Visited the kit brand this week. They sell model aircraft and small robot kits under their own name, own no factory, and want a micro hobby servo made for them under contract: a small geared drive that turns a horn to the angle a receiver commands. They expect 2,000,000 a year, at USD 1.20 or less each ex works.

It must drop into kits already on sale:
- Plate cut-out 12.2 x 23.0 mm, with a nick 4 mm wide and 2 mm deep for the lead at the output end.
- Two 2 mm mounting screws, 27.8 mm apart. The output axis is 5.35 mm from their midpoint, toward the nick.
- 18 mm of room below the plate, 36 mm of length on top of it, and 33 mm of total height.
- Horns with the 21-tooth, 4.8 mm spline, held by a 2 mm self-tapping screw.
- Receiver with three 0.64 mm square pins at 2.54 mm, supply in the middle, up to 200 mm away.

Performance:
- 180 degrees of travel from pulses of 0.5 to 2.4 ms every 20 ms, with a hard stop a little beyond each end.
- 4.8 V supply, 6 V at most, drawing no more than 3.1 W.
- 0.157 N m at stall, and 0.33 kg on a 15 mm horn as the working load.
- 600 degrees a second without load.
- 9 g without the wires.

Children will use it. A horn blocked for a second must not strip it, a thumb pushes horns on with 30 N, and a tug on the lead must not reach the connections inside. It sees damp summer air, up to 80% humidity, but no rain.

The brand wants its see-through blue, with the works visible, and space for 15 x 11 mm of artwork on both long sides. Their returns desk wants to reach the works with hand tools and close the servo again.

**Design reasoning**

## What the loads come to

The working load is 0.33 kg x 9.81 x 0.015 m = 0.049 N m, about a third of the stall torque. Stall therefore sizes the teeth for short overloads, and the working load sets their life. At stall a 15 mm horn also pushes sideways with 0.157 / 0.015 = 10.5 N. The two mounting screws react the torque with 0.157 / 0.0278 = 5.6 N each.

## Four reductions in a 12.2 mm slot

A small brushed ferrite motor, 10 mm across and 8 mm over its flats, gives 0.9 mN m at stall and runs at 26,000 rpm. A coreless motor would be lighter, but the price rules it out. The speed target asks for about 260:1.

Three stages would need 6.4:1 each. A 7-tooth pinion of module 0.4 would then drive a 45-tooth wheel 18 mm across, which is wider than the slot. Four stages keep every wheel under 10 mm: 9:48, 9:39, 9:31 and 7:23, or 261.6:1.

Four meshes in a row would take 5.55 + 3 x 5.9 = 23.3 mm between the end axes alone. I fold them onto two axes instead. Gears 1 and 3 turn on a steel pin, and gear 2 turns on the output gear's own stem. The motor axis is then 11.45 mm from the output.

The motor stands upright, because at 12 mm long it cannot lie across the body. One of its flats faces the end wall. With a round 10 mm side there, the body would be 6 + 11.45 + 5 + 1.05 = 23.5 mm long, too long for the cut-out.

## Torque against speed

At 0.62 A the motor gives 0.85 mN m. With an assumed efficiency of 0.71, the output gets 0.85 x 261.6 x 0.71 = 158 mN m. The motor's free speed gives 26,000 / 261.6 = 99 rpm, or 596 degrees a second, before gear friction. A ratio of 218:1 would win back speed but leave only 132 mN m, so I keep the torque.

## Teeth for a blocked horn

The last mesh carries 0.157 N m / 4.52 mm = 34.7 N at stall. With a 3.6 mm face, module 0.4 and a form factor near 0.45, the tooth bears 34.7 / (3.6 x 0.4 x 0.45) = 54 MPa. Acetal yields at about 65.

Metal gears would have more reserve, but five cut gears in each servo do not fit the price, so all gears are moulded. Gear 3 and the output gear are acetal, which damp does not weaken. The motor pinion and gears 1 and 2 are nylon (PA6), which fills fine teeth well. Nylon swells, so the first two meshes have 0.06 and 0.05 mm of backlash and deeper roots.

The controller halves the drive after a second of stall.

## Holding the output without a ball bearing

The price also decides for plain bearings. The cover has a collar that reaches down into a groove in the output wheel, to about the middle of the last mesh. This gives a journal 4.3 mm long that takes the tooth and horn forces close to where they act. Below, the 1.46 mm stem runs in a 1.5 mm bore in the deck.

The gear pin is hardened stainless steel, 1.16 mm thick. The last mesh pushes on it with 34.7 / cos 23° = 38 N, 6.5 mm above the lower support and 1.9 mm below the upper one. That gives 56 N mm, or about 370 MPa.

A thumb on the horn presses the output gear onto gear 2, and gear 2 onto a boss on the deck. The boss has about 3.7 mm² of top face, so 30 N makes 8 MPa. The deck is 0.2 mm thicker around the stem.

## Sensing and stopping

A 5 kilohm potentiometer hangs under the deck, on the output axis. The stem's flat is tight in its rotor, so gear backlash does not enter the reading. Its 210 degrees cover the travel.

A nib on the wheel meets two ribs in the cover at 95 degrees each way. The contact is 1.3 x 1.1 mm, so stall gives 0.157 / 0.00415 = 38 N, or 26 MPa. With the gear 0.2 mm lower, at the end of its play, the contact is 0.9 mm high and bears 32 MPa. A nib 0.3 mm shorter would make the servo as much lower, but would then bear 48 MPa, where ABS bears about 39, and the ribs might dent.

## A case in three layers

Two half shells split along the axes would cut every bearing in two. I split the case across the axes instead: a top cover with the mounting tabs, a middle case with the deck, and a bottom cover. Each bearing is then a whole hole.

All three are injection moulded in transparent blue ABS, with general walls of 1 to 1.05 mm, thinning to about 0.9 beside the gears, 0.85 beside the motor and 0.65 beside the corner holes, and 0.5 degrees of draft. The middle case and bottom cover are 0.1 mm narrower than the top cover. At its width they would measure 12.19 mm at the widest place, with only 0.01 mm spare in the cut-out, less than normal moulding scatter. Below the tabs the height adds up as deck 1.05, motor 12, its rear boss 1, gap 0.15, retaining ring 0.8 and floor 1: 16 mm in all.

The gear pin centres the top cover. A peg in a slot that points at the pin sets its angle, so the two mouldings may shrink differently. Labels of black PET film lie in beds 0.08 mm deep and do not widen the body.

## Board and lead

The FR4 board, 9 x 18.8 x 0.8 mm, lies under the motor and potentiometer and is soldered straight to both, without wires between them. Its controller compares the pulse with the potentiometer and drives the motor through a bridge. The model shows the board bare, without these parts yet.

The 250 mm lead is bought with its socket. It leaves through a notch at the lower seam, where a 0.25 mm ridge pinches the 1.2 mm wires by 21%.

## Building and opening it

1. Press the pin into the deck, snap in the potentiometer, and push in the motor with its pinion fitted.
2. Grease the pin and stem, and stack gears 1, 2 and 3. Pass the output stem through gear 2 into the potentiometer, with a blade from below holding its rotor at mid travel.
3. Grease the teeth and journal, and fit the top cover.
4. Solder the lead to the programmed board, put the board on and solder it where it stands, so that no fitting force stays in the legs.
5. Fit the bottom cover, two 1 x 18 mm screws from below, and the labels.

With the screws out, the top cover lifts off the gears. The labels bridge only the lower seam and can stay on, unless the board, motor or potentiometer must come out. Welding the case would save the screws, but the returns desk could not open it.

## Check against the brief

- **Cut-out:** met by sum, with 12.09 x 22.89 mm at the widest place and so 0.11 mm spare each way. The lead, 3.6 x 1.2 mm, passes the 4 x 2 mm nick. The price is thin walls, about 0.85 mm beside the motor and 0.65 mm beside the corner holes, and their filling has to be tried.
- **Mounting, axis and spline:** met, with holes 27.8 mm apart, the axis 5.35 mm off their midpoint, and 21 teeth on 4.8 mm. A 1.6 mm hole takes the horn screw.
- **Room:** met, with 16 of 18 mm below the plate, 32.2 of 36 mm over the tabs and 30.2 of 33 mm in height.
- **Receiver and lead:** met, three ways at 2.54 mm with the supply in the middle, and 250 mm long for a receiver 200 mm away.
- **Travel and stops:** met in geometry, 180 degrees with stops 5 degrees beyond. Strength at a full stall is met by sum: the stop face sees 38 N / (1.3 x 0.9 mm) = 32 MPa at the low end of the play, where ABS bears about 39. The blow when the gears run into the stop at speed is not in this sum and has to be worked out.
- **Pulse response:** to be tested; the control program has not run on a chip.
- **Supply and power:** to be tested. The sum gives 4.8 V x 0.62 A = 3.0 W, with little to spare, and the current limit at 6 V is unproven.
- **Stall torque:** to be tested; the sum gives 0.158 N m with the assumed efficiency.
- **Working load:** met in strength by sum, with 17 MPa in the last teeth, where acetal yields at about 65; life is to be tested. The horn may settle about 2.5 degrees off target.
- **Speed:** missed. The ideal figure is 596 degrees a second, and I expect about 0.12 s for 60 degrees once friction counts. A lower ratio would miss the stall torque instead, so I ask the brand: will 500 degrees a second do, or may the servo cost more for a better motor?
- **Mass:** to be weighed; the sum comes close to 9 g.
- **One-second stall:** to be tested. Tooth notches may pass yield, the output stem comes close to it, and the third mesh may briefly lose full overlap. Before release I must work out all three with notches and play, and widen the last mesh's 3.6 mm face, thicken the stem or lengthen the third mesh's teeth where they fall short.
- **30 N push and lead tug:** to be tested.
- **Damp:** to be tested; I estimate free running to about 90% humidity.
- **See-through blue, artwork and opening:** met, with labels of 17.6 x 12.6 mm for the 15 x 11 mm artwork, and two screws. The gears stay in view, but the labels hide much of the motor from the sides.
- **Price:** not costed. That must be done, against USD 1.20 at 2,000,000 a year, before any mould is ordered. Moulded gears, plain bearings and the ferrite motor serve it.

Some points stay open. The horn has about 2 degrees of free play. The brief gives no accuracy, so I also ask the brand whether this and the 2.5 degrees under load will do. The running bores have 0.04 mm of play, less than normal moulding scatter, so their core pins must be lapped after the first shots and gauged. The pinion's bore needs gauging too, because its press is only hundredths of a millimetre. The rims under the pinion teeth are thin, 0.23 mm on the motor's, where the stress from the knurl is still to be calculated. There is no seal and no brake.

The model that follows has the motor and ratio that miss the speed. Next I get the brand's answer on that. The motor order and the moulds for case and gears wait for it, because another motor may need a different seat and ratio.

design.py (build123d, millimetres) builds the pieces and their assembly, and ends with product, the parts list, where each made piece names the folder of its shop programs. Its other words: bodies: what moves as one, the first standing still; joins: how the copies of a body hold; joints: a tree, each at 0 in the pose drawn; stops: copies that meet at the end of a range; couples: gears, screws, belts and cables; cables: drawn only; order: each copy with the way it comes from, and how far; show: about six seconds of the product at work; yearly: how many are made in a year; spec: the ratings, loads, sizes and flows of such a product; drives: what moves each axis; tools: tool points with their payload. Part 1 of 2:

FILE: design.py
"""Micro servo: a three-part moulded case, four spur stages, motor, potentiometer, board and lead.

The case, board and potentiometer share one origin: the foot of the output axis. The lead leaves toward +Y.
"""
from math import acos, atan2, cos, degrees, hypot, pi, radians, sin, sqrt, tan

from build123d import *


# Case. Plan sizes hold at the deck seam; the walls lean by the draft from there.
DRAFT = 0.5
SLOPE = tan(radians(DRAFT))
WALL, FLOOR = 1.05, 1  # down to 0.85 beside the motor and 0.65 beside the corner holes, where filling has to be tried
WIDTH, LENGTH = 12, 22.7
LOWER_WIDTH = 11.9  # middle case and bottom cover: 12.09 at their seam, for a 12.2 cut-out
CORNER_R, EDGE_R = 0.5, 0.3
MID_Y = (WIDTH - LENGTH) / 2
END_Y = WIDTH / 2
SEAM_Z, DECK_Z, TOP_Z, TURRET_Z = 5.2, 16, 22.6, 27
UNDER_DECK_Z = DECK_Z - WALL
TURRET_R, LOBE_BLEND = 5.9, 0.5
LOBE_R = 2.95  # leaves a wall of 0.9 round the pinion
TAB_SPAN, TAB_T = 32.2, 2.4
MOUNT_PITCH, MOUNT_D, MOUNT_SLOT = 27.8, 2.2, 1.1  # standard 9 g servo mounting, for 2 mm screws
TAB_RIM, TAB_POCKET_DEPTH, EJECTOR_D, EJECTOR_H = 1.1, 1.2, 2, 0.15
PANEL_W, PANEL_L, PANEL_Y, PANEL_DEPTH, PANEL_R = 9, 6, -12.5, 0.1, 0.6
MARK_D, MARK_BORE = 2.5, 1.2

# Fits
LEAD_IN, EDGE_BREAK, END_PLAY, SEAT_PLAY, STACK_PLAY = 0.3, 0.15, 0.1, 0.1, 0.15
# The centre distances hang on these fits, so their core pins are lapped to size after the first shots, and gauged to 0.01
RUNNING_PLAY, PILOT_PLAY, MOTOR_PLAY = 0.04, 0.02, 0.02
CRUSH = 0.04  # how far a rib, key flat or knurl bites in, a side

# Corners: two screws on one diagonal, two pegs on the other
CORNER_INSET, COLUMN_R, CORNER_HOLE_D = 1.3, 1.5, 1.2
CORNER_X, CORNER_Y = WIDTH / 2 - CORNER_INSET, LENGTH / 2 - CORNER_INSET
SCREW_AT = [(side * CORNER_X, MID_Y + side * CORNER_Y) for side in (-1, 1)]
PEG_AT = [(-x, y) for x, y in SCREW_AT]
CORNER_PIN_L = (DECK_Z - SEAM_Z) / 2
PEG_D, PEG_H = CORNER_HOLE_D - RUNNING_PLAY, 1.2
SCREW_D, SCREW_L, SCREW_PITCH, SCREW_THREAD_L = 1, 18, 0.35, 5
HEAD_D, HEAD_H, RECESS_L, RECESS_W, RECESS_DEPTH = 2, 0.8, 1.1, 0.25, 0.5
HEAD_SEAT_Z, HEAD_ROOM_R = 1, 1.15
PILOT_D, PILOT_DEPTH, SCREW_BOSS_R, PEG_BOSS_R = 0.8, 4.8, 1.2, 0.7

# Gear train, from the motor to the output: module, pinion teeth, wheel teeth. 261.6 : 1 in all
STAGES = [(0.2, 9, 48), (0.25, 9, 39), (0.3, 9, 31), (0.4, 7, 23)]
PRESSURE_ANGLE = 25
PINION_SHIFTS = [0.8, 0.9, 0.35, 0.2]  # in modules
TIP_CLEARANCE, BACKLASH = 0.2, [0.3, 0.2, 0.05, 0.05]  # in modules; the bearings' play adds 0.1 or more to the backlash
# The first two stages are all nylon, which swells in damp air: they have more backlash, and roots that take the swollen tips
SWELL = [0.04, 0.04, 0, 0]  # how far a pair grows together in room air
# Contact ratios 1.32, 1.28, 1.26 and 1.18; with all bearing play taken up 1.09, 1.07, 1.08 and 1.07
PINION_TIP_D, WHEEL_TIP_D = [2.39, 3.04, 3.48, 3.72], [9.5, 9.76, 9.44, 9.5]
MOTOR_TO_PIN, PIN_TO_OUTPUT = 5.55, 5.9  # under the standard 5.7 and 6, so that the wheels clear the walls
CENTRES = [MOTOR_TO_PIN] + 3 * [PIN_TO_OUTPUT]
PIN_Y = -PIN_TO_OUTPUT
MOTOR_Y = PIN_Y - MOTOR_TO_PIN
WHEEL_T, WHEEL_GAP, DECK_GAP = [0.7, 1.4, 1.9, 3.6], 0.2, 0.4
WHEEL_Z = [DECK_Z + DECK_GAP + k * WHEEL_GAP + sum(WHEEL_T[:k]) for k in range(4)]
GEAR_TOP_Z = [WHEEL_Z[2] - END_PLAY, WHEEL_Z[3] - END_PLAY, WHEEL_Z[3] + WHEEL_T[3]]
THRUST_Z = GEAR_TOP_Z[2] + END_PLAY
DISH_D, DISH_HUB_D, DISH_DEPTH = 7.4, 4.4, [0.1, 0.28, 0.38]
# Each compound gear has three pin gates below, with 0.5 or more of room for their vestiges. They are sunk in pockets,
# but for those of the thin first wheel, which run over a relief in the deck
GATES, GATE_RING_R, GATE_POCKET_DEPTH = 3, [2.3, 2.95, 2.2], [0, 0.4, 0.4]
GATE_POCKET_D, GATE_POCKET_FLOOR_D, GATE_RELIEF_D, GATE_RELIEF_DEPTH = 1.2, 0.8, 6, 0.1
PINION_Z, PINION_H = 16, 2.1
PIN_BORE, STEM_BORE = 1.2, 1.5
PIN_D, STEM_D = PIN_BORE - RUNNING_PLAY, STEM_BORE - RUNNING_PLAY
PIN_L, PIN_Z, PIN_CHAMFER = 12.2, 13.8, 0.2
PIN_FOOT_D, PIN_FOOT_L = 1.3, 2.2  # over the knurl's crests
PIN_BOSS_D, PIN_BOSS_FOOT_Z = 3, 13
STEM_BOSS_D, STEM_BOSS_ANGLE = 3.4, 240  # the boss is open toward the first gear
STEM_PAD_D, STEM_PAD_H = 7, 0.2  # under the deck, against the push on a horn
SPIGOT_ROOM_D, SPIGOT_ROOM_H = STEM_BOSS_D + 2 * SEAT_PLAY, 0.5  # for the boss's top, under the second gear
OUTPUT_ROOM_R, PIN_ROOM_R, PINION_ROOM_R = 5.05, 5.1, 2.05

# The gear pin centres the top cover. The peg beside the output clocks it, in a slot that runs from the corner hole toward the pin,
# and the peg beside the motor is a loose guide, so that the two mouldings may shrink differently
PEG_SLOT_L, PEG_SLOT_DEPTH, GUIDE_PEG_D = 1.45, 1.4, 0.95
PEG_SLOT_WAY = (Vector(0, PIN_Y) - Vector(PEG_AT[1])).normalized()
CLOCKING_PEG_AT = tuple(Vector(PEG_AT[1]) + PEG_SLOT_WAY * (PEG_SLOT_L - CORNER_HOLE_D) / 2)[:2]
COVER_PEG_AT = [PEG_AT[0], CLOCKING_PEG_AT]

# Output. The spline is the 21-tooth, 4.8 mm micro servo standard; its hole takes a 2 mm horn screw.
SPLINE_D, SPLINE_ROOT_D, SPLINE_TEETH, SPLINE_Z = 4.8, 4.35, 21, 30.2
HORN_HOLE_D, HORN_HOLE_DEPTH = 1.6, 6.5
STEM_END_Z, STEM_ROOT_R, STEM_TIP_D, STEM_POINT_L = 11.9, 0.2, 0.6, 0.7
STEM_FLAT = 0.4  # from the axis
TRAVEL, OVERTRAVEL = 90, 5
# The cover's collar reaches into a groove of the wheel, down to the middle of the last mesh,
# so that the journal bears the forces of teeth and horn, and the stem is spared
COLLAR_R, COLLAR_Z, GROOVE_R = 3.35, 22.7, 3.43
JOURNAL_R = SPLINE_D / 2 + (TURRET_Z - COLLAR_Z) * SLOPE  # at the collar's tip; journal and bore have the same draft
OUTPUT_PITCH = 360 / STAGES[3][2]
NIB_R, NIB_OUTER_R, NIB_H, NIB_ANGLE, STOP_RIB_ANGLE = 3.5, 4.8, 1.2, 2 * OUTPUT_PITCH, 14
# The gate is on a flat beside the nib, 0.6 from the cover's wall, so that its vestige runs free
GATE_FLAT, GATE_PAD_H, GATE_TO_NIB = 4.4, 1.4, 3 * OUTPUT_PITCH

# Motor, size M10
MOTOR_D, MOTOR_FLATS, MOTOR_L, MOTOR_CAP_L = 10, 8, 12, 1.2
BUSH_D, BUSH_H, REAR_BOSS_D, REAR_BOSS_H = 3.9, 0.7, 4, 1
SHAFT_D, SHAFT_OUT = 1, 3.1
KNURL_RIBS, KNURL_L, KNURL_RIB_W, KNURL_H, PINION_PRESS = 6, 1.6, 0.12, 0.02, 0.01
CAN_CORNER_R, CAN_EDGE_R, CAN_HOLE_D, CAN_HOLE_DEPTH, CAN_HOLE_GRID = 1, 0.5, 1.1, 0.6, (5.6, 3)
TAG_PITCH, TAG_W, TAG_T, TAG_L = 6.6, 1.5, 0.3, 1.3
PARTITION_T, PARTITION_H = 1.1, 5.5
MOTOR_POST_D, MOTOR_POST_BORE, MOTOR_RIB_R, MOTOR_RIB_PITCH = 3.6, 1.6, 0.4, 3.4

# Potentiometer
POT_W, POT_BACK_Y, POT_FRONT_Y, POT_H, POT_CHAMFER = 9.2, -5.4, 4.6, 3.7, 2.1
POT_Z = UNDER_DECK_Z - POT_H
POT_FLOOR, ROTOR_D, ROTOR_H, ROTOR_HUB_D = 1.1, 7.2, 2.2, 3.5
ROTOR_SLOT_W, ROTOR_SLOT_L, ROTOR_SLOT_DEPTH = 0.6, 2.6, 0.5
# A hook springs out by 0.35, and has 0.58 of room behind it
HOOK_X, HOOK_W, HOOK_T, HOOK_BARB, HOOK_NOSE = 3.8, 2.4, 0.5, 0.4, 0.7
WINDOW_W, GUIDE_W, GUIDE_H, GUIDE_RAMP = 4.2, 1, 6, 1
WINDOW_X = HOOK_X - SEAT_PLAY / 2
POT_PEG_AT, POT_PEG_H = [(side * 2.4, side * 3.7) for side in (-1, 1)], 0.9
LEG_PITCH, LEG_W, LEG_T, LEG_Y, LEG_OUT = 2.2, 0.7, 0.3, -5.9, 0.5

# Board
BOARD_W, BOARD_T, BOARD_BACK_Y, BOARD_FRONT_Y = 9, 0.8, -15.2, 3.6
BOARD_CHAMFER, BOARD_NIP = 1.7, 1
BOARD_Z = UNDER_DECK_Z - MOTOR_L - BOARD_T
BOSS_HOLE_D, TAG_SLOT_W, TAG_SLOT_L, LEG_HOLE_D, WIRE_HOLE_D = 4.2, 0.6, 1.9, 1, 0.7
WIRE_PAD_PITCH, WIRE_PAD_Y = 1.8, 2.4

# Labels, without their print
LABEL_L, LABEL_H, LABEL_T, LABEL_R, LABEL_Z = 17.6, 12.6, 0.05, 0.5, 8.5
LABEL_BED_L, LABEL_BED_DEPTH = 18, 0.08  # sunk, so that the body passes a 12.2 cut-out

# Lead. The socket is the three-way JR servo standard: 2.54 pitch, for 0.64 square pins.
WIRE_D = 1.2
NOTCH_W = 3 * WIRE_D + SEAT_PLAY
GRIP_W, GRIP_H = 0.8, 0.25
EXIT_Z = SEAM_Z - WIRE_D / 2
SOCKET_L, SOCKET_W, SOCKET_H, SOCKET_PITCH = 14.5, 8, 2.6, 2.54
SOCKET_GRIP_L, SOCKET_STEP, SOCKET_DOT_D = 4.7, 0.1, 0.7
SOCKET_KEY, SOCKET_GROOVE_W, SOCKET_GROOVE_DEPTH, SOCKET_NOSE_DROP = 0.5, 0.4, 0.25, 0.3
ENTRY_SIDE, TEST_WINDOW_L, LATCH_WINDOW_L = 1, 1.5, 3
CONTACT_SIDE, CONTACT_X, CONTACT_BOX_L, CONTACT_L, CRIMP_L = 1.6, 1.8, 5, 11.5, 2
CONTACT_BORE, CONTACT_WEB_W, CONTACT_T = 0.64, 1, 0.2
SOCKET_PLACE = Location((-56, -16.7, SOCKET_H / 2), (0, 0, 33))
# The ribbon's middle wire, 250 long: x, y, z and its roll in degrees
LEAD_PATH = [
    (0, END_Y - WALL, EXIT_Z, 0), (0, 8, EXIT_Z, 0), (0.5, 18.5, 4.6, 15), (0.2, 24.5, 4.5, 35), (-1.3, 31.5, 4, 55),
    (-4, 38, 3.5, 75), (-8.3, 44, 3, 100), (-14.2, 48, 2.5, 125), (-21.5, 49.5, 2, 140),
    (-32, 50.5, 1.8, 130), (-44, 54.5, 1.9, 110), (-58, 61, 1.9, 90), (-71, 59, 1.9, 80),
    (-76, 50, 1.8, 65), (-70, 42, 1.6, 45), (-56, 41, 1.2, 20), (-42, 44.5, 1.2, -15),
    (-27.5, 46, 2, -45), (-21.5, 44.4, 2, -60), (-16.2, 40.4, 2, -85), (-13, 34.2, 2, -110), (-12.7, 26.7, 2, -135),
    (-15.9, 18.5, 1.6, -160), (-21.7, 10.4, 1, -175), (-28.3, 3.7, 0.8, -180), (-35, -2.3, 0.8, -180),
]

ON_FLOOR = (Align.CENTER, Align.CENTER, Align.MIN)


def level(z):
    return Plane.XY.offset(z)


def plan(z, inset=0.0, length=LENGTH, width=WIDTH):
    """The case's outline at height z, or that of a room inset from it."""
    grow = (DECK_Z - z) * SLOPE - inset
    with BuildSketch() as outline:
        with Locations((0, MID_Y)):
            RectangleRounded(width + 2 * grow, length + 2 * grow, CORNER_R)
    return level(z) * outline.sketch


def sector(r_in, r_out, middle, angle):
    """Part of a ring, centred on the direction middle."""
    with BuildSketch() as ring:
        with BuildLine():
            outer = CenterArc((0, 0), r_out, middle - angle / 2, angle)
            inner = CenterArc((0, 0), r_in, middle - angle / 2, angle)
            Line(inner @ 0, outer @ 0)
            Line(inner @ 1, outer @ 1)
        make_face()
    return ring.sketch


def polar(r, angle):
    return (r * cos(angle), r * sin(angle))


def involute(angle):
    return tan(angle) - angle


def involute_gear(stage, teeth, shift, tip_r, mate_teeth, mate_tip_r):
    """Outline of a spur gear with a tooth on +X. Where the mate's tips leave the flank, it runs on smoothly into a round root."""
    module, centres, alpha = STAGES[stage][0], CENTRES[stage] - SWELL[stage], radians(PRESSURE_ANGLE)
    base_r, mate_base_r = (module * count / 2 * cos(alpha) for count in (teeth, mate_teeth))
    line_of_action = sqrt(centres ** 2 - (base_r + mate_base_r) ** 2)
    foot_r = hypot(base_r, max(0, line_of_action - sqrt(mate_tip_r ** 2 - mate_base_r ** 2)))
    root_r = centres - mate_tip_r - module * TIP_CLEARANCE
    half_at_base = (pi / 2 + 2 * shift * tan(alpha) - BACKLASH[stage] / 2) / teeth + involute(alpha)
    radii = [foot_r + (tip_r - foot_r) * (k / 4) ** 1.5 for k in range(5)]
    flank = [(r, half_at_base - involute(acos(base_r / r))) for r in radii]
    step, tip_half = 2 * pi / teeth, flank[-1][1]
    gap_half = step / 2 - flank[0][1]
    foot, lean = Vector(polar(foot_r, gap_half)), acos(base_r / foot_r) + gap_half
    pull = foot - Vector(1, tan(lean)) * (foot.X - root_r) * 4 / 3
    root = [(point.length, side * atan2(point.Y, point.X)) for point, side in ((foot, -1), (pull, -1), (pull, 1), (foot, 1))]
    with BuildSketch() as outline:
        with BuildLine():
            for middle in (k * step for k in range(teeth)):
                for side in (-1, 1):
                    Spline([polar(r, middle + side * half) for r, half in flank])
                ThreePointArc([polar(tip_r, middle + side * tip_half) for side in (-1, 0, 1)])
                Bezier([polar(r, middle + step / 2 + angle) for r, angle in root])
        make_face()
    return outline.sketch


def pinion_outline(stage):
    _, teeth, wheel = STAGES[stage]
    return involute_gear(stage, teeth, PINION_SHIFTS[stage], PINION_TIP_D[stage] / 2, wheel, WHEEL_TIP_D[stage] / 2)


def wheel_outline(stage):
    """The wheel takes the shift that its pinion and the centre distance leave."""
    module, pinion, teeth = STAGES[stage]
    alpha = radians(PRESSURE_ANGLE)
    working = acos(module * (pinion + teeth) / 2 * cos(alpha) / CENTRES[stage])
    shift = (involute(working) - involute(alpha)) * (pinion + teeth) / (2 * tan(alpha)) - PINION_SHIFTS[stage]
    return involute_gear(stage, teeth, shift, WHEEL_TIP_D[stage] / 2, pinion, PINION_TIP_D[stage] / 2)


def pinion_teeth(stage, height):
    """A pinion whose teeth are chamfered at the top, where its wheel slides into mesh."""
    top_r = PINION_TIP_D[stage] / 2 - LEAD_IN
    with BuildPart() as part:
        extrude(pinion_outline(stage), height, dir=(0, 0, 1))
        Cone(top_r + height, top_r, height, align=ON_FLOOR, mode=Mode.INTERSECT)
    return part.part


def peg(height=PEG_H, d=PEG_D):
    with BuildPart() as part:
        Cylinder(d / 2, height, align=ON_FLOOR)
        chamfer(part.edges().sort_by(Axis.Z)[-1], LEAD_IN)
    return part.part


def drafted_round(r, height):
    """A round boss, column or bore that narrows upward from radius r."""
    with BuildPart() as part:
        Cone(r, r - height * SLOPE, height, align=ON_FLOOR)
    return part.part


def mouth(d, size=LEAD_IN):
    """Lead-in of a hole of diameter d that opens upward at the origin."""
    with BuildPart() as part:
        Cone(d / 2 - size, d / 2 + size, 2 * size, align=(Align.CENTER, Align.CENTER, Align.MAX))
    return part.part


def on(z, points=((0, 0),), flipped=False):
    """Places at height z, pointing up or down."""
    return Locations(*[Location((x, y, z), (180 * flipped, 0, 0)) for x, y in points])


def label_beds(height, way):
    """What is taken off both long sides for the labels, from the lower seam upward if way is 1, downward if -1. The beds run out, so that the mould draws."""
    with BuildPart() as beds:
        with on(SEAM_Z, [(0, MID_Y)], flipped=way < 0):
            Box(2 * WIDTH, LABEL_BED_L, height, align=ON_FLOOR)
        extrude(plan(SEAM_Z, LABEL_BED_DEPTH, width=LOWER_WIDTH), height, dir=(0, 0, way), taper=DRAFT, mode=Mode.SUBTRACT)
    return beds.part


def lower_room_plan(z):
    """The long walls are 1 thick behind the label beds."""
    return plan(z, WALL + LABEL_BED_DEPTH, LENGTH + 2 * LABEL_BED_DEPTH)


def lower_room(z0, z1, way):
    """A room below the deck, with columns at the lead's end and the motor's cradle at the other. It opens upward if way is 1, downward if -1."""
    closed_z, open_z = (z0, z1)[::way]
    height = z1 - z0
    with BuildPart() as cradle:
        with on(open_z, [(0, MOTOR_Y)], flipped=way > 0):
            add(drafted_round((MOTOR_D + RUNNING_PLAY) / 2 + height * SLOPE, height))
        extrude(plan(open_z, length=LENGTH - 2 * WALL), height, dir=(0, 0, -way), taper=DRAFT, mode=Mode.INTERSECT)
    with BuildPart() as room:
        extrude(lower_room_plan(open_z), height, dir=(0, 0, -way), taper=DRAFT)
        fillet(room.edges().group_by(Axis.Z)[0 if way > 0 else -1], EDGE_R)
        with on(z0, [(0, MOTOR_Y)]):
            Box(WIDTH, 2 * MOTOR_D, height, align=(Align.CENTER, Align.MAX, Align.MIN), mode=Mode.SUBTRACT)
        add(cradle.part)
        with on(closed_z, [SCREW_AT[1], PEG_AT[1]], flipped=way < 0):
            add(drafted_round(COLUMN_R, height), mode=Mode.SUBTRACT)
    return room.part


def top_cover_skin():
    """The outside of the top cover: box, tabs, turret and pin lobe."""
    with BuildPart() as skin:
        extrude(plan(DECK_Z), TOP_Z - DECK_Z, taper=DRAFT)
        fillet(skin.edges().group_by(Axis.Z)[-1], EDGE_R)
        extrude(plan(DECK_Z, length=TAB_SPAN), TAB_T, taper=DRAFT)
        with BuildSketch(level(TOP_Z - WALL)):
            # Turret and lobe, blended by two small hollow arcs
            reach, lobe_reach = TURRET_R + LOBE_BLEND, LOBE_R + LOBE_BLEND
            blend_y = (reach ** 2 - lobe_reach ** 2 + PIN_Y ** 2) / (2 * PIN_Y)
            blend, pin = Vector(sqrt(reach ** 2 - blend_y ** 2), blend_y), Vector(0, PIN_Y)
            on_turret, on_lobe = blend * (TURRET_R / reach), pin + (blend - pin) * (LOBE_R / lobe_reach)
            with BuildLine():
                mirror(RadiusArc(on_lobe, on_turret, LOBE_BLEND), Plane.YZ)
                ThreePointArc(on_turret, (0, TURRET_R), (-on_turret.X, on_turret.Y))
                ThreePointArc(on_lobe, (0, PIN_Y - LOBE_R), (-on_lobe.X, on_lobe.Y))
            make_face()
        extrude(amount=TURRET_Z - TOP_Z + WALL, dir=(0, 0, 1), taper=DRAFT)
        fillet(skin.edges().group_by(Axis.Z)[-1], EDGE_R)
        # Keyhole for a mounting screw in each tab
        with BuildSketch(level(DECK_Z)):
            with Locations((0, MID_Y)), PolarLocations(MOUNT_PITCH / 2, 2, start_angle=90):
                Circle(MOUNT_D / 2)
                Rectangle(TAB_SPAN - MOUNT_PITCH, MOUNT_SLOT, align=(Align.MIN, Align.CENTER))
        extrude(amount=TAB_T, mode=Mode.SUBTRACT)
        # Sunk panel over the motor, with its ring
        with BuildSketch(level(TOP_Z)):
            with Locations((0, PANEL_Y)):
                RectangleRounded(PANEL_W, PANEL_L, PANEL_R)
                Circle(MARK_D / 2, mode=Mode.SUBTRACT)
                Circle(MARK_BORE / 2)
        extrude(amount=-PANEL_DEPTH, mode=Mode.SUBTRACT)
        # Dimple in the middle of the lobe
        with on(TURRET_Z, [(0, PIN_Y)], flipped=True):
            Cylinder(MARK_BORE / 2, PANEL_DEPTH, align=ON_FLOOR, mode=Mode.SUBTRACT)
    return skin.part


def top_cover_room():
    """The room for the gears, with the screw columns, bearing collar, stops and pin boss left standing."""
    ceiling_z, roof_z = TOP_Z - WALL - PANEL_DEPTH, TURRET_Z - WALL
    with BuildPart() as room:
        extrude(plan(DECK_Z, WALL), ceiling_z - DECK_Z, taper=DRAFT)
        fillet(room.edges().group_by(Axis.Z)[-1], EDGE_R)
        for corners, r in ((SCREW_AT, SCREW_BOSS_R), (COVER_PEG_AT, PEG_BOSS_R)):
            with on(ceiling_z, corners, flipped=True):
                add(drafted_round(r, ceiling_z - DECK_Z), mode=Mode.SUBTRACT)
        with on(DECK_Z):
            add(drafted_round(OUTPUT_ROOM_R, roof_z - DECK_Z))
        with on(DECK_Z, [(0, PIN_Y)]):
            add(drafted_round(PIN_ROOM_R, ceiling_z - DECK_Z))
        with on(ceiling_z, [(0, PIN_Y)]):
            add(drafted_round(PINION_ROOM_R, THRUST_Z - ceiling_z))
        # The collar is the output's main bearing and takes its end thrust. Two ribs beside it stop the nib
        stop_angle = TRAVEL + OVERTRAVEL + (NIB_ANGLE + STOP_RIB_ANGLE) / 2
        ribs = [sector(SPLINE_D / 2, TURRET_R, 90 + side * stop_angle, STOP_RIB_ANGLE) for side in (-1, 1)]
        with BuildSketch(level(THRUST_Z)):
            add(ribs)
            with Locations((0, PIN_Y)):
                Circle(PIN_BOSS_D / 2)
        extrude(amount=roof_z - THRUST_Z, dir=(0, 0, 1), mode=Mode.SUBTRACT)
        with on(roof_z, flipped=True):
            add(drafted_round(COLLAR_R, roof_z - COLLAR_Z), mode=Mode.SUBTRACT)
        with on(COLLAR_Z):
            add(drafted_round(JOURNAL_R + RUNNING_PLAY / 2, TURRET_Z - COLLAR_Z))
        with on(COLLAR_Z, flipped=True):
            add(mouth(2 * JOURNAL_R + RUNNING_PLAY, EDGE_BREAK))
        # Blind seat for the top of the gear pin
        with on(THRUST_Z, [(0, PIN_Y)]):
            Cylinder((PIN_D + PILOT_PLAY) / 2, PIN_Z + PIN_L + END_PLAY - THRUST_Z, align=ON_FLOOR)
        with on(THRUST_Z, [(0, PIN_Y)], flipped=True):
            add(mouth(PIN_D + PILOT_PLAY, EDGE_BREAK))
    return room.part


def make_top_cover():
    with BuildPart() as cover:
        add(top_cover_skin())
        add(top_cover_room(), mode=Mode.SUBTRACT)
        # The tabs are cored from below, on both sides of the keyhole
        pocket_w, pocket_l = (WIDTH - MOUNT_D) / 2 - 2 * TAB_RIM, (TAB_SPAN - LENGTH) / 2 - TAB_RIM
        pockets = [(x * (MOUNT_D / 2 + TAB_RIM + pocket_w / 2), MID_Y + y * (LENGTH + pocket_l) / 2) for x in (-1, 1) for y in (-1, 1)]
        with BuildSketch(level(DECK_Z)):
            with Locations(*pockets):
                RectangleRounded(pocket_w, pocket_l, EDGE_R)
        extrude(amount=TAB_POCKET_DEPTH, mode=Mode.SUBTRACT)
        with on(DECK_Z + TAB_POCKET_DEPTH, pockets, flipped=True):
            Cylinder(EJECTOR_D / 2, EJECTOR_H, align=ON_FLOOR)
        with on(DECK_Z, SCREW_AT):
            Cylinder(PILOT_D / 2, PILOT_DEPTH, align=ON_FLOOR, mode=Mode.SUBTRACT)
        with on(DECK_Z, SCREW_AT, flipped=True):
            add(mouth(PILOT_D, EDGE_BREAK), mode=Mode.SUBTRACT)
        for at, d in zip(COVER_PEG_AT, (GUIDE_PEG_D, PEG_D)):
            with on(DECK_Z, [at], flipped=True):
                add(peg(d=d))
        # Tongues close the deck's side windows
        tongue_t = LOWER_WIDTH / 2 - LABEL_BED_DEPTH - OUTPUT_ROOM_R
        with on(DECK_Z, [(side * (OUTPUT_ROOM_R + tongue_t / 2), 0) for side in (-1, 1)], flipped=True):
            Box(tongue_t, WINDOW_W - 2 * SEAT_PLAY, WALL - STACK_PLAY, align=ON_FLOOR)
    return cover.part


def middle_case_skin():
    """The outside of the middle case: box, label beds, the deck's two bosses and its side windows."""
    boss_h = WHEEL_Z[1] + SPIGOT_ROOM_H - END_PLAY - DECK_Z
    with BuildPart() as skin:
        extrude(plan(SEAM_Z, width=LOWER_WIDTH), DECK_Z - SEAM_Z, taper=DRAFT)
        add(label_beds(DECK_Z - SEAM_Z, 1), mode=Mode.SUBTRACT)
        # The boss carries the second gear, centres it until the stem is in, and funnels the stem into its bearing in the deck
        extrude(level(DECK_Z) * sector(STEM_TIP_D / 2, STEM_BOSS_D / 2, 90, STEM_BOSS_ANGLE), boss_h, dir=(0, 0, 1))
        with on(DECK_Z):
            Cone(STEM_BORE / 2, STEM_BORE / 2 + LEAD_IN, boss_h, align=ON_FLOOR, mode=Mode.SUBTRACT)
        # The first gear's boss stands in the relief for its gates
        with on(DECK_Z - GATE_RELIEF_DEPTH, [(0, PIN_Y)]):
            Cylinder(GATE_RELIEF_D / 2, GATE_RELIEF_DEPTH, align=ON_FLOOR, mode=Mode.SUBTRACT)
            Cylinder(PIN_BOSS_D / 2, GATE_RELIEF_DEPTH + DECK_GAP - END_PLAY, align=ON_FLOOR)
        with on(UNDER_DECK_Z, [(side * WIDTH / 2, 0) for side in (-1, 1)]):
            Box(WIDTH - 2 * WINDOW_X, WINDOW_W, WALL, align=ON_FLOOR, mode=Mode.SUBTRACT)
        # The corner holes are cored from both ends
        with on(DECK_Z, SCREW_AT + PEG_AT, flipped=True):
            add(drafted_round(CORNER_HOLE_D / 2, CORNER_PIN_L), mode=Mode.SUBTRACT)
        # The hole for the cover's clocking peg starts as a slot
        with BuildSketch(level(DECK_Z)):
            with Locations(CLOCKING_PEG_AT):
                SlotOverall(PEG_SLOT_L, CORNER_HOLE_D, rotation=degrees(atan2(PEG_SLOT_WAY.Y, PEG_SLOT_WAY.X)))
        extrude(amount=-PEG_SLOT_DEPTH, mode=Mode.SUBTRACT)
        # Blind seat for the gear pin's knurled foot
        with on(PIN_Z, [(0, PIN_Y)]):
            Cylinder(PIN_FOOT_D / 2 - CRUSH, PIN_L, align=ON_FLOOR, mode=Mode.SUBTRACT)
        with on(WHEEL_Z[0] - END_PLAY, [(0, PIN_Y)]):
            add(mouth(PIN_FOOT_D - 2 * CRUSH, EDGE_BREAK), mode=Mode.SUBTRACT)
    return skin.part


def middle_case_room():
    """The room for motor and potentiometer, with the corner columns, partition, pin boss and stem pad left standing."""
    # Under the windows the ceiling has no fillet, so that the hooks can spring out
    with BuildPart() as hook_way:
        extrude(lower_room_plan(SEAM_Z), UNDER_DECK_Z - SEAM_Z, taper=DRAFT)
        Box(WIDTH, WINDOW_W, DECK_Z, align=ON_FLOOR, mode=Mode.INTERSECT)
    with BuildPart() as room:
        add([lower_room(SEAM_Z, UNDER_DECK_Z, -1), hook_way.part])
        with BuildSketch(level(UNDER_DECK_Z)):
            with Locations((0, MOTOR_Y + (MOTOR_FLATS + PARTITION_T) / 2)):
                Rectangle(WIDTH, PARTITION_T)
        extrude(amount=PARTITION_H, dir=(0, 0, -1), taper=DRAFT, mode=Mode.SUBTRACT)
        # Two crush ribs press the motor's flat against the partition
        rib_y = MOTOR_Y - MOTOR_FLATS / 2 - MOTOR_RIB_R + CRUSH
        with on(UNDER_DECK_Z, [(side * MOTOR_RIB_PITCH / 2, rib_y) for side in (-1, 1)], flipped=True):
            add(drafted_round(MOTOR_RIB_R, PARTITION_H), mode=Mode.SUBTRACT)
        # On each side two ribs guide the potentiometer, and pinch it so that it cannot rock
        with BuildSketch(level(UNDER_DECK_Z)):
            with GridLocations(WIDTH, WINDOW_W + GUIDE_W, 2, 2):
                Rectangle(WIDTH - POT_W + 2 * CRUSH, GUIDE_W)
        extrude(amount=GUIDE_H, dir=(0, 0, -1), taper=DRAFT, mode=Mode.SUBTRACT)
        # The ribs start with a ramp
        entry_x, pinch_x, entry_z = POT_W / 2 + LEAD_IN, POT_W / 2 - CRUSH, UNDER_DECK_Z - GUIDE_H
        with BuildSketch(Plane.XZ):
            Polygon((-entry_x, entry_z), (entry_x, entry_z), (pinch_x, entry_z + GUIDE_RAMP), (-pinch_x, entry_z + GUIDE_RAMP), align=None)
        extrude(amount=WINDOW_W / 2 + GUIDE_W, both=True)
        with on(PIN_BOSS_FOOT_Z, [(0, PIN_Y)]):
            Cylinder(PIN_BOSS_D / 2, UNDER_DECK_Z - PIN_BOSS_FOOT_Z, align=ON_FLOOR, mode=Mode.SUBTRACT)
        with on(UNDER_DECK_Z, flipped=True):
            Cone(STEM_PAD_D / 2, STEM_PAD_D / 2 - STEM_PAD_H, STEM_PAD_H, align=ON_FLOOR, mode=Mode.SUBTRACT)
    return room.part


def make_middle_case():
    with BuildPart() as case:
        add(middle_case_skin())
        add(middle_case_room(), mode=Mode.SUBTRACT)
        with on(SEAM_Z, SCREW_AT + PEG_AT):
            add(drafted_round(CORNER_HOLE_D / 2, CORNER_PIN_L), mode=Mode.SUBTRACT)
        # Pilots for the motor's bush and the potentiometer's pegs, and the stem's lower bearing
        with on(UNDER_DECK_Z, [(0, MOTOR_Y)]):
            Cylinder((BUSH_D + PILOT_PLAY) / 2, WALL, align=ON_FLOOR, mode=Mode.SUBTRACT)
        with on(UNDER_DECK_Z, [(0, MOTOR_Y)], flipped=True):
            add(mouth(BUSH_D + PILOT_PLAY, EDGE_BREAK), mode=Mode.SUBTRACT)
        with on(UNDER_DECK_Z, POT_PEG_AT):
            Cylinder(CORNER_HOLE_D / 2, WALL, align=ON_FLOOR, mode=Mode.SUBTRACT)
        with on(DECK_Z, flipped=True):
            Cylinder(STEM_BORE / 2, WALL + STEM_PAD_H, align=ON_FLOOR, mode=Mode.SUBTRACT)
    return case.part


def bottom_cover_skin():
    """The outside of the bottom cover: a tray with label beds, two corner notches for the screw heads, and a round mark in its base."""
    with BuildPart() as skin:
        extrude(plan(SEAM_Z, width=LOWER_WIDTH), SEAM_Z, dir=(0, 0, -1), taper=DRAFT)
        fillet(skin.edges().group_by(Axis.Z)[0], EDGE_R)
        with BuildSketch():
            with Locations(*[(x + side * HEAD_ROOM_R, y + side * HEAD_ROOM_R) for side, (x, y) in zip((-1, 1), SCREW_AT)]):
                RectangleRounded(4 * HEAD_ROOM_R, 4 * HEAD_ROOM_R, HEAD_ROOM_R)
        extrude(amount=HEAD_SEAT_Z, mode=Mode.SUBTRACT)
        add(label_beds(SEAM_Z, -1), mode=Mode.SUBTRACT)
        with on(0, [(0, MID_Y)]):
            Cylinder(MARK_D / 2, PANEL_DEPTH, align=ON_FLOOR, mode=Mode.SUBTRACT)
    return skin.part


def make_bottom_cover():
    with BuildPart() as room:
        add(lower_room(FLOOR, SEAM_Z, 1))
        with on(FLOOR, SCREW_AT):
            Cylinder(HEAD_ROOM_R + WALL, HEAD_SEAT_Z, align=ON_FLOOR, mode=Mode.SUBTRACT)
    with BuildPart() as cover:
        add(bottom_cover_skin())
        add(room.part, mode=Mode.SUBTRACT)
        with on(HEAD_SEAT_Z, SCREW_AT):
            Cylinder(CORNER_HOLE_D / 2, SEAM_Z, align=ON_FLOOR, mode=Mode.SUBTRACT)
        with on(SEAM_Z, PEG_AT):
            add(peg())
        # A ring keeps the motor from sliding out of its ribs
        with BuildSketch(level(FLOOR)):
            with Locations((0, MOTOR_Y)):
                Circle(MOTOR_POST_D / 2)
                Circle(MOTOR_POST_BORE / 2, mode=Mode.SUBTRACT)
        extrude(amount=UNDER_DECK_Z - MOTOR_L - REAR_BOSS_H - STACK_PLAY - FLOOR)
        # In the lead's notch a ridge pinches the insulation against the middle case
        with on(SEAM_Z, [(0, END_Y)], flipped=True):
            Box(NOTCH_W, 3 * WALL, WIRE_D, align=ON_FLOOR, mode=Mode.SUBTRACT)
        with BuildSketch(Plane.YZ):
            with Locations((END_Y + (DECK_Z - SEAM_Z) * SLOPE - WALL / 2, SEAM_Z - WIRE_D)):
                Trapezoid(GRIP_W, GRIP_H, 60, align=(Align.CENTER, Align.MIN))
        extrude(amount=NOTCH_W / 2, both=True)
    return cover.part


def make_motor_pinion():
    with BuildPart() as pinion:
        add(pinion_teeth(0, PINION_H))
        Cylinder((SHAFT_D - PINION_PRESS) / 2, PINION_H, align=ON_FLOOR, mode=Mode.SUBTRACT)
    return pinion.part


def compound_gear(stage, bore_d):
    """The wheel of one stage under the pinion of the next."""
    face, height = WHEEL_T[stage], GEAR_TOP_Z[stage] - WHEEL_Z[stage]
    with BuildPart() as gear:
        extrude(wheel_outline(stage), face, dir=(0, 0, 1))
        with BuildSketch(level(face)):
            Circle(DISH_D / 2)
            Circle(DISH_HUB_D / 2, mode=Mode.SUBTRACT)
        extrude(amount=-DISH_DEPTH[stage], mode=Mode.SUBTRACT)
        with on(face):
            add(pinion_teeth(stage + 1, height - face))
        Cylinder(bore_d / 2, height, align=ON_FLOOR, mode=Mode.SUBTRACT)
        if GATE_POCKET_DEPTH[stage]:
            with PolarLocations(GATE_RING_R[stage], GATES):
                Cone(GATE_POCKET_D / 2, GATE_POCKET_FLOOR_D / 2, GATE_POCKET_DEPTH[stage], align=ON_FLOOR, mode=Mode.SUBTRACT)
    return gear.part


def pin_gear(stage):
    """A compound gear that is dropped over the gear pin."""
    with BuildPart() as gear:
        add(compound_gear(stage, PIN_BORE))
        with on(0, flipped=True):
            add(mouth(PIN_BORE), mode=Mode.SUBTRACT)
    return gear.part


def make_first_gear():
    return pin_gear(0)


def make_second_gear():
    """It stands on the deck's boss, and the stem enters it from above."""
    with BuildPart() as gear:
        add(compound_gear(1, STEM_BORE))
        Cylinder(SPIGOT_ROOM_D / 2, SPIGOT_ROOM_H, align=ON_FLOOR, mode=Mode.SUBTRACT)
        Cone(SPIGOT_ROOM_D / 2 + LEAD_IN, SPIGOT_ROOM_D / 2, LEAD_IN, align=ON_FLOOR, mode=Mode.SUBTRACT)
        with on(GEAR_TOP_Z[1] - WHEEL_Z[1]):
            add(mouth(STEM_BORE, STEM_ROOT_R), mode=Mode.SUBTRACT)
    return gear.part


def make_third_gear():
    return pin_gear(2)


def make_output_gear():
    """Spline, journal, wheel and stem in one piece, with the gate's flat on +X. At mid travel the nib faces away from the gear pin."""
    face, groove_floor = WHEEL_T[3], COLLAR_Z - END_PLAY - WHEEL_Z[3]
    journal_top, top, stem_l = TURRET_Z - WHEEL_Z[3], SPLINE_Z - WHEEL_Z[3], WHEEL_Z[3] - STEM_END_Z
    with BuildPart() as gear:
        extrude(wheel_outline(3), face, dir=(0, 0, 1))
        # The journal stands in a groove that takes the cover's collar
        with on(face, flipped=True):
            add(drafted_round(GROOVE_R, face - groove_floor), mode=Mode.SUBTRACT)
        with on(groove_floor):
            add(drafted_round(JOURNAL_R + END_PLAY * SLOPE, journal_top - groove_floor))
        with on(journal_top):
            Cylinder(SPLINE_D / 2, top - journal_top, align=ON_FLOOR)
        chamfer(gear.edges().group_by(Axis.Z)[-1], LEAD_IN)
        # Serrations: V grooves down to the turret
        depth = (SPLINE_D - SPLINE_ROOT_D) / 2
        with BuildSketch(level(journal_top)):
            with PolarLocations(SPLINE_ROOT_D / 2, SPLINE_TEETH):
                Polygon((0, -depth / 4), (1.2 * depth, -1.3 * depth), (1.2 * depth, 1.3 * depth), (0, depth / 4), align=None)
        extrude(amount=top - journal_top, dir=(0, 0, 1), mode=Mode.SUBTRACT)
        # The stop nib stands on three teeth that never come into mesh
        extrude(sector(NIB_R, NIB_OUTER_R, GATE_TO_NIB, NIB_ANGLE), face + NIB_H, dir=(0, 0, 1))
        # The next three, idle too, are joined at their feet and topped for the gate
        extrude(sector(NIB_R, NIB_OUTER_R, 0, 2 * OUTPUT_PITCH), GATE_PAD_H, dir=(0, 0, 1))
        with on(0, [(GATE_FLAT, 0)]):
            Box(WALL, WHEEL_TIP_D[3], face, align=(Align.MIN, Align.CENTER, Align.MIN), mode=Mode.SUBTRACT)
        with on(top, flipped=True):
            Cylinder(HORN_HOLE_D / 2, HORN_HOLE_DEPTH, align=ON_FLOOR, mode=Mode.SUBTRACT)
        with on(top):
            add(mouth(HORN_HOLE_D, EDGE_BREAK), mode=Mode.SUBTRACT)
        # Stem, with the flat that keys the potentiometer. Its point runs in past the flat, and so gives that a ramp too.
        with on(0, flipped=True):
            Cylinder(STEM_D / 2, stem_l - STEM_POINT_L, align=ON_FLOOR)
        with on(-stem_l):
            Cone(STEM_TIP_D / 2, STEM_D / 2, STEM_POINT_L, align=ON_FLOOR)
        stem_root = gear.edges().filter_by(GeomType.CIRCLE).filter_by(lambda edge: edge.radius < STEM_D and edge.arc_center.length < 0.01)
        fillet(stem_root, STEM_ROOT_R)
        with on(-stem_l, [(STEM_FLAT + STEM_D / 2, 0)]):
            Box(STEM_D, STEM_D, UNDER_DECK_Z - STEM_END_Z, align=ON_FLOOR, mode=Mode.SUBTRACT)
    return gear.part


def make_gear_pin():
    with BuildPart() as pin:
        Cylinder(PIN_D / 2, PIN_L, align=ON_FLOOR)
        Cylinder(PIN_FOOT_D / 2, PIN_FOOT_L, align=ON_FLOOR)
        rims = pin.edges().filter_by(GeomType.CIRCLE).sort_by(Axis.Z)
        chamfer([rims[0], rims[-1]], PIN_CHAMFER)
    return pin.part


def make_board():
    """The bare board, underside at z = 0."""
    with BuildPart() as board:
        with BuildSketch() as outline:
            with Locations((0, BOARD_BACK_Y)):
                Rectangle(BOARD_W, BOARD_FRONT_Y - BOARD_BACK_Y, align=(Align.CENTER, Align.MIN))
            chamfer(outline.vertices().group_by(Axis.Y)[0], BOARD_CHAMFER)
            chamfer(outline.vertices().group_by(Axis.Y)[-1], BOARD_NIP)  # clears the corner columns
            with Locations((0, MOTOR_Y)):
                Circle(BOSS_HOLE_D / 2, mode=Mode.SUBTRACT)
                with GridLocations(TAG_PITCH, 0, 2, 1):
                    SlotOverall(TAG_SLOT_L, TAG_SLOT_W, rotation=90, mode=Mode.SUBTRACT)
            with Locations((0, LEG_Y)), GridLocations(LEG_PITCH, 0, 3, 1):
                Circle(LEG_HOLE_D / 2, mode=Mode.SUBTRACT)
            with Locations((0, WIRE_PAD_Y)), GridLocations(WIRE_PAD_PITCH, 0, 3, 1):
                Circle(WIRE_HOLE_D / 2, mode=Mode.SUBTRACT)
        extrude(amount=BOARD_T)
    return board.part


def make_label():
    with BuildPart() as label:
        with BuildSketch():
            RectangleRounded(LABEL_H, LABEL_L, LABEL_R)
        extrude(amount=LABEL_T)
    return label.part


def make_case_screw():
    """Long thread-forming screw with a cross-recessed pan head; only its tip is threaded."""
    with BuildPart() as screw:
        Cylinder(HEAD_D / 2, HEAD_H, align=ON_FLOOR)
        fillet(screw.edges().group_by(Axis.Z)[-1], EDGE_R)
        with on(0, flipped=True):
            Cylinder(SCREW_D / 2, SCREW_L, align=ON_FLOOR)
        chamfer(screw.edges().group_by(Axis.Z)[0], 0.2)
        with on(HEAD_H, flipped=True):
            Box(RECESS_L, RECESS_W, RECESS_DEPTH, align=ON_FLOOR, mode=Mode.SUBTRACT)
            Box(RECESS_W, RECESS_L, RECESS_DEPTH, align=ON_FLOOR, mode=Mode.SUBTRACT)
    return screw.part


def motor_section():
    with BuildSketch() as section:
        Circle(MOTOR_D / 2)
        Rectangle(MOTOR_D + 1, MOTOR_FLATS, mode=Mode.INTERSECT)
        fillet(section.vertices().filter_by(lambda v: abs(v.Y) > MOTOR_FLATS / 4), CAN_CORNER_R)
    return section.sketch


def make_motor_can():
    """The motor's parts have their origin in the middle of its front face. The can is drawn solid"""
    with BuildPart() as can:
        extrude(motor_section(), MOTOR_L - MOTOR_CAP_L, dir=(0, 0, -1))
        fillet(can.edges().group_by(Axis.Z)[-1], CAN_EDGE_R)
        with GridLocations(*CAN_HOLE_GRID, 2, 2):
            Hole(CAN_HOLE_D / 2, CAN_HOLE_DEPTH)
        Hole((SHAFT_D + MOTOR_PLAY) / 2)
    return can.part


def make_motor_bush():
    with BuildPart() as bush:
        Cylinder(BUSH_D / 2, BUSH_H, align=ON_FLOOR)
        chamfer(bush.edges().group_by(Axis.Z)[-1], EDGE_BREAK)
        Hole((SHAFT_D + MOTOR_PLAY) / 2)
    return bush.part


def make_motor_cap():
    with BuildPart() as cap:
        extrude(level(-MOTOR_L) * motor_section(), MOTOR_CAP_L, dir=(0, 0, 1))
        with on(-MOTOR_L, flipped=True):
            Cylinder(REAR_BOSS_D / 2, REAR_BOSS_H, align=ON_FLOOR)
        chamfer(cap.edges().group_by(Axis.Z)[0], LEAD_IN)
        with on(-MOTOR_L):
            Cylinder((SHAFT_D + MOTOR_PLAY) / 2, MOTOR_CAP_L, align=ON_FLOOR, mode=Mode.SUBTRACT)
    return cap.part


def make_motor_tag():
    with BuildPart() as tag:
        with on(-MOTOR_L, flipped=True):
            Box(TAG_T, TAG_W, TAG_L, align=ON_FLOOR)
    return tag.part


def make_motor_rotor():
    with BuildPart() as rotor:
        with on(MOTOR_PLAY - MOTOR_L):
            Cylinder(SHAFT_D / 2, MOTOR_L - MOTOR_PLAY + SHAFT_OUT, align=ON_FLOOR)
        chamfer(rotor.edges().group_by(Axis.Z)[-1], 0.1)
        # Straight knurl under the pinion
        with BuildSketch(level(SHAFT_OUT - LEAD_IN)):
            with PolarLocations(SHAFT_D / 2 + KNURL_H - KNURL_RIB_W / 2, KNURL_RIBS):
                Circle(KNURL_RIB_W / 2)
        extrude(amount=-KNURL_L)
    return rotor.part


def make_potentiometer():
    hook_back_x, hook_root_z = HOOK_X + HOOK_T, POT_Z + POT_FLOOR
    with BuildPart() as pot:
        with BuildSketch(level(POT_Z)) as outline:
            with Locations((0, POT_BACK_Y)):
                Rectangle(POT_W, POT_FRONT_Y - POT_BACK_Y, align=(Align.CENTER, Align.MIN))
            chamfer(outline.vertices().group_by(Axis.Y)[-1], POT_CHAMFER)
        extrude(amount=POT_H)
        chamfer(pot.edges().group_by(Axis.Z)[-1], LEAD_IN)
        Hole((ROTOR_HUB_D + SEAT_PLAY) / 2)
        with on(UNDER_DECK_Z, POT_PEG_AT):
            add(peg(POT_PEG_H))
        with on(hook_root_z):
            Cylinder((ROTOR_D + SEAT_PLAY) / 2, POT_H, align=ON_FLOOR, mode=Mode.SUBTRACT)
            Box(POT_W, HOOK_W + HOOK_T, POT_H, align=ON_FLOOR, mode=Mode.SUBTRACT)
        # Step that clears the pin's boss
        with on(PIN_BOSS_FOOT_Z - SEAT_PLAY, [(0, PIN_Y)]):
            Box(PIN_BOSS_D + 1, PIN_BOSS_D + 2 * SEAT_PLAY, POT_H, align=ON_FLOOR, mode=Mode.SUBTRACT)
        # Two hooks catch over the deck
        catch_z = DECK_Z + STACK_PLAY
        with BuildSketch(Plane.XZ):
            Polygon((HOOK_X, hook_root_z), (hook_back_x, hook_root_z), (hook_back_x, catch_z + HOOK_NOSE), (HOOK_X + 0.1, catch_z + HOOK_NOSE),
                    (HOOK_X - HOOK_BARB, catch_z), (HOOK_X, catch_z), align=None)
            mirror(about=Plane.YZ)
        extrude(amount=HOOK_W / 2, both=True)
    return pot.part

def make_potentiometer_leg():
    top_z, foot_z = POT_Z + POT_FLOOR, BOARD_Z - LEG_OUT
    back_y, front_y = LEG_Y - LEG_T / 2, LEG_Y + LEG_T / 2
    with BuildPart() as leg:
        with BuildSketch(Plane.YZ) as side:
            Polygon((back_y, foot_z), (front_y, foot_z), (front_y, top_z - LEG_T), (POT_BACK_Y, top_z - LEG_T),
                    (POT_BACK_Y, top_z), (back_y, top_z), align=None)
            fillet(side.vertices().group_by(Axis.X)[0].sort_by(Axis.Y)[-1], LEG_T)
        extrude(amount=LEG_W / 2, both=True)
        chamfer(leg.edges().group_by(Axis.Z)[0].filter_by(Axis.Y), LEG_W / 3)
    return leg.part


def make_potentiometer_rotor():
    with BuildPart() as rotor:
        with on(POT_Z):
            Cylinder(ROTOR_HUB_D / 2, POT_FLOOR + END_PLAY, align=ON_FLOOR)
        with on(POT_Z + POT_FLOOR + END_PLAY):
            Cylinder(ROTOR_D / 2, ROTOR_H, align=ON_FLOOR)
        # The socket's flat is tight on the stem's, so that the feedback has no backlash
        with BuildSketch(level(POT_Z)):
            Circle(STEM_D / 2)
            with Locations((STEM_FLAT - CRUSH, 0)):
                Rectangle(STEM_D, 2 * STEM_D, align=(Align.MIN, Align.CENTER), mode=Mode.SUBTRACT)
        extrude(amount=POT_H, mode=Mode.SUBTRACT)
        # The funnel runs in past the flat
        with on(POT_Z + POT_FLOOR + END_PLAY + ROTOR_H, flipped=True):
            Cone(STEM_D / 2 + LEAD_IN, STEM_TIP_D / 2, STEM_POINT_L, align=ON_FLOOR, mode=Mode.SUBTRACT)
        # Slot for the blade that holds the rotor at mid travel while the stem goes in
        with on(POT_Z):
            Box(ROTOR_SLOT_W, ROTOR_SLOT_L, ROTOR_SLOT_DEPTH, align=ON_FLOOR, mode=Mode.SUBTRACT)
    return rotor.part


def make_socket():
    """Three-way housing. The origin is the middle of its mating face, and the wires leave along +X."""
    along = (Align.MIN, Align.CENTER, Align.CENTER)
    with BuildPart() as socket:
        Box(SOCKET_L, SOCKET_W - 2 * SOCKET_STEP, SOCKET_H - 2 * SOCKET_STEP, align=along)
        # Two bevelled edges key it; a groove parts the grip, and the nose is stepped down
        chamfer(socket.edges().filter_by(Axis.X).group_by(Axis.Z)[-1], SOCKET_KEY)
        with Locations((SOCKET_L - SOCKET_GRIP_L - SOCKET_GROOVE_W, 0, SOCKET_H / 2)):
            Box(SOCKET_GROOVE_W, SOCKET_W, 2 * SOCKET_GROOVE_DEPTH, align=along, mode=Mode.SUBTRACT)
        with Locations((0, 0, SOCKET_H / 2)):
            Box(TEST_WINDOW_L, SOCKET_W, 2 * SOCKET_NOSE_DROP, align=along, mode=Mode.SUBTRACT)
        with Locations((SOCKET_L - SOCKET_GRIP_L, 0)):
            Box(SOCKET_GRIP_L, SOCKET_W, SOCKET_H, align=along)
        with GridLocations(0, SOCKET_PITCH, 1, 3):
            with Locations((CONTACT_X, 0)):
                Box(SOCKET_L, CONTACT_SIDE, CONTACT_SIDE, align=along, mode=Mode.SUBTRACT)
            # Pin entry, test window above it, and latch window below the contact
            Box(CONTACT_X, ENTRY_SIDE, ENTRY_SIDE, align=along, mode=Mode.SUBTRACT)
            with Locations((0, 0, (SOCKET_H - ENTRY_SIDE) / 2)):
                Box(TEST_WINDOW_L, CONTACT_SIDE, SOCKET_H, align=along, mode=Mode.SUBTRACT)
            with Locations((CONTACT_X + LATCH_WINDOW_L, 0, -SOCKET_H / 2)):
                Box(LATCH_WINDOW_L, CONTACT_SIDE, SOCKET_H - CONTACT_SIDE, align=along, mode=Mode.SUBTRACT)
        with Locations((SOCKET_L - SOCKET_GRIP_L / 2, 0, SOCKET_H / 2)):
            Hole(SOCKET_DOT_D / 2, SOCKET_STEP)
    return socket.part


def make_socket_contact():
    along = (Align.MIN, Align.CENTER, Align.CENTER)
    with BuildPart() as contact:
        Box(CONTACT_BOX_L, CONTACT_SIDE, CONTACT_SIDE, align=along)
        Box(CONTACT_BOX_L, CONTACT_BORE, CONTACT_BORE, align=along, mode=Mode.SUBTRACT)
        with Locations((0, 0, (CONTACT_T - CONTACT_SIDE) / 2)):
            Box(CONTACT_L, CONTACT_WEB_W, CONTACT_T, align=along)
        with BuildSketch(Plane.YZ.offset(CONTACT_L - CRIMP_L)):
            RectangleRounded(CONTACT_SIDE, CONTACT_SIDE, EDGE_R)
            Circle(WIRE_D / 2, mode=Mode.SUBTRACT)
        extrude(amount=CRIMP_L)
    return contact.part


def mesh_turns():
    """How far each shaft stands turned so that all teeth mesh, from the motor to the output."""
    turns = [90 - GATE_TO_NIB]
    for (_, pinion, wheel), toward_pinion in zip(STAGES[::-1], (-90, 90, -90, -90)):
        pitches = (toward_pinion - turns[0]) * wheel / 360
        turns.insert(0, (toward_pinion + 180 + (pitches - 0.5) * 360 / pinion) % 360)
    return turns


def wire(way, colour):
    """One wire from its pad, through the notch and along the ribbon to its contact. way: -1, 0 or 1 across the ribbon."""
    spine = [Vector(x, y, z) for x, y, z, _ in LEAD_PATH]
    socket = Plane(SOCKET_PLACE)
    crimp = socket.from_local_coords((CONTACT_X + CONTACT_L - CRIMP_L, -way * SOCKET_PITCH, 0))
    points = [Vector(way * WIRE_PAD_PITCH, WIRE_PAD_Y, BOARD_Z + BOARD_T + WIRE_D / 2)]
    for before, here, after, (*_, roll) in zip([spine[0], *spine], spine, [*spine[1:], socket.origin], LEAD_PATH):
        ahead = (after - before).normalized()
        right = ahead.cross(Vector(0, 0, 1)).normalized()
        points.append(here + (right * cos(radians(roll)) - Vector(0, 0, sin(radians(roll)))) * way * WIRE_D)
    points += [crimp + socket.x_dir * (SOCKET_L - CONTACT_X - CONTACT_L + CRIMP_L), crimp]
    ways = [(after - before).normalized() for before, after in zip([points[0], *points], [*points[1:], points[-1]])]
    ways[1:3] = [Vector(0, 1, 0)] * 2
    ways[-2] = ways[-1]
    return {"d": WIRE_D, "finish": colour, "through": [["case", list(p), list(w)] for p, w in zip(points, ways)]}


if __name__ == "__main__":
    turns = mesh_turns()
    motor = Location((0, MOTOR_Y, UNDER_DECK_Z))
    label_x = LOWER_WIDTH / 2 + (DECK_Z - LABEL_Z) * SLOPE - LABEL_BED_DEPTH
    screw, label, tag, leg, contact = make_case_screw(), make_label(), make_motor_tag(), make_potentiometer_leg(), make_socket_contact()
    assembly = Compound(children=[
        Location() * make_middle_case(),  # Middle case-1
        Location() * make_top_cover(),  # Top cover-1
        Location() * make_bottom_cover(),  # Bottom cover-1
        *[Location((x, y, HEAD_SEAT_Z), (180, 0, 0)) * screw for x, y in SCREW_AT],  # Case screw
        Location((0, PIN_Y, PIN_Z)) * make_gear_pin(),  # Gear pin-1
        Location((0, MOTOR_Y, PINION_Z), (0, 0, turns[0])) * make_motor_pinion(),  # Motor pinion-1
        Location((0, PIN_Y, WHEEL_Z[0]), (0, 0, turns[1])) * make_first_gear(),  # First gear-1
        Location((0, 0, WHEEL_Z[1]), (0, 0, turns[2])) * make_second_gear(),  # Second gear-1
        Location((0, PIN_Y, WHEEL_Z[2]), (0, 0, turns[3])) * make_third_gear(),  # Third gear-1
        Location((0, 0, WHEEL_Z[3]), (0, 0, turns[4])) * make_output_gear(),  # Output gear-1
        motor * make_motor_can(),  # Motor can-1
        motor * make_motor_bush(),  # Motor bush-1
        motor * make_motor_cap(),  # Motor cap-1
        *[motor * Location((side * TAG_PITCH / 2, 0, 0)) * tag for side in (-1, 1)],  # Motor tag
        motor * make_motor_rotor(),  # Motor rotor-1
        Location() * make_potentiometer(),  # Potentiometer-1
        *[Location((way * LEG_PITCH, 0, 0)) * leg for way in (-1, 0, 1)],  # Potentiometer leg
        Rotation(0, 0, turns[4]) * make_potentiometer_rotor(),  # Potentiometer rotor-1
        Location((0, 0, BOARD_Z)) * make_board(),  # Board-1
        *[Location((side * label_x, MID_Y, LABEL_Z), (0, side * (90 - DRAFT), 0)) * label for side in (1, -1)],  # Label
        SOCKET_PLACE * make_socket(),  # Socket-1
        *[SOCKET_PLACE * Location((CONTACT_X, -way * SOCKET_PITCH, 0)) * contact for way in (-1, 0, 1)],  # Socket contact
    ])

CASE_BLUE = "clear #0f2cd2 plastic"
MOTOR = "brushed DC motor M10, 4.8 V 0.65 A stall, 26000 rpm, 0.9 mN m, knurled shaft"
POT = "servo potentiometer 5k linear, 210 deg, hollow rotor"
SOCKET = "servo lead 250 mm 28 AWG with JR socket, 3-way 2.54 mm, 1.4 A"
MOTOR_COPIES = ["Motor can-1", "Motor bush-1", "Motor cap-1", "Motor tag-1", "Motor tag-2", "Motor rotor-1"]
POT_LEGS = ["Potentiometer leg-1", "Potentiometer leg-2", "Potentiometer leg-3"]
UP, DOWN = [0, 0, 1], [0, 0, -1]

product = {
    "name": "Micro servo",
    "yearly": 2000000,
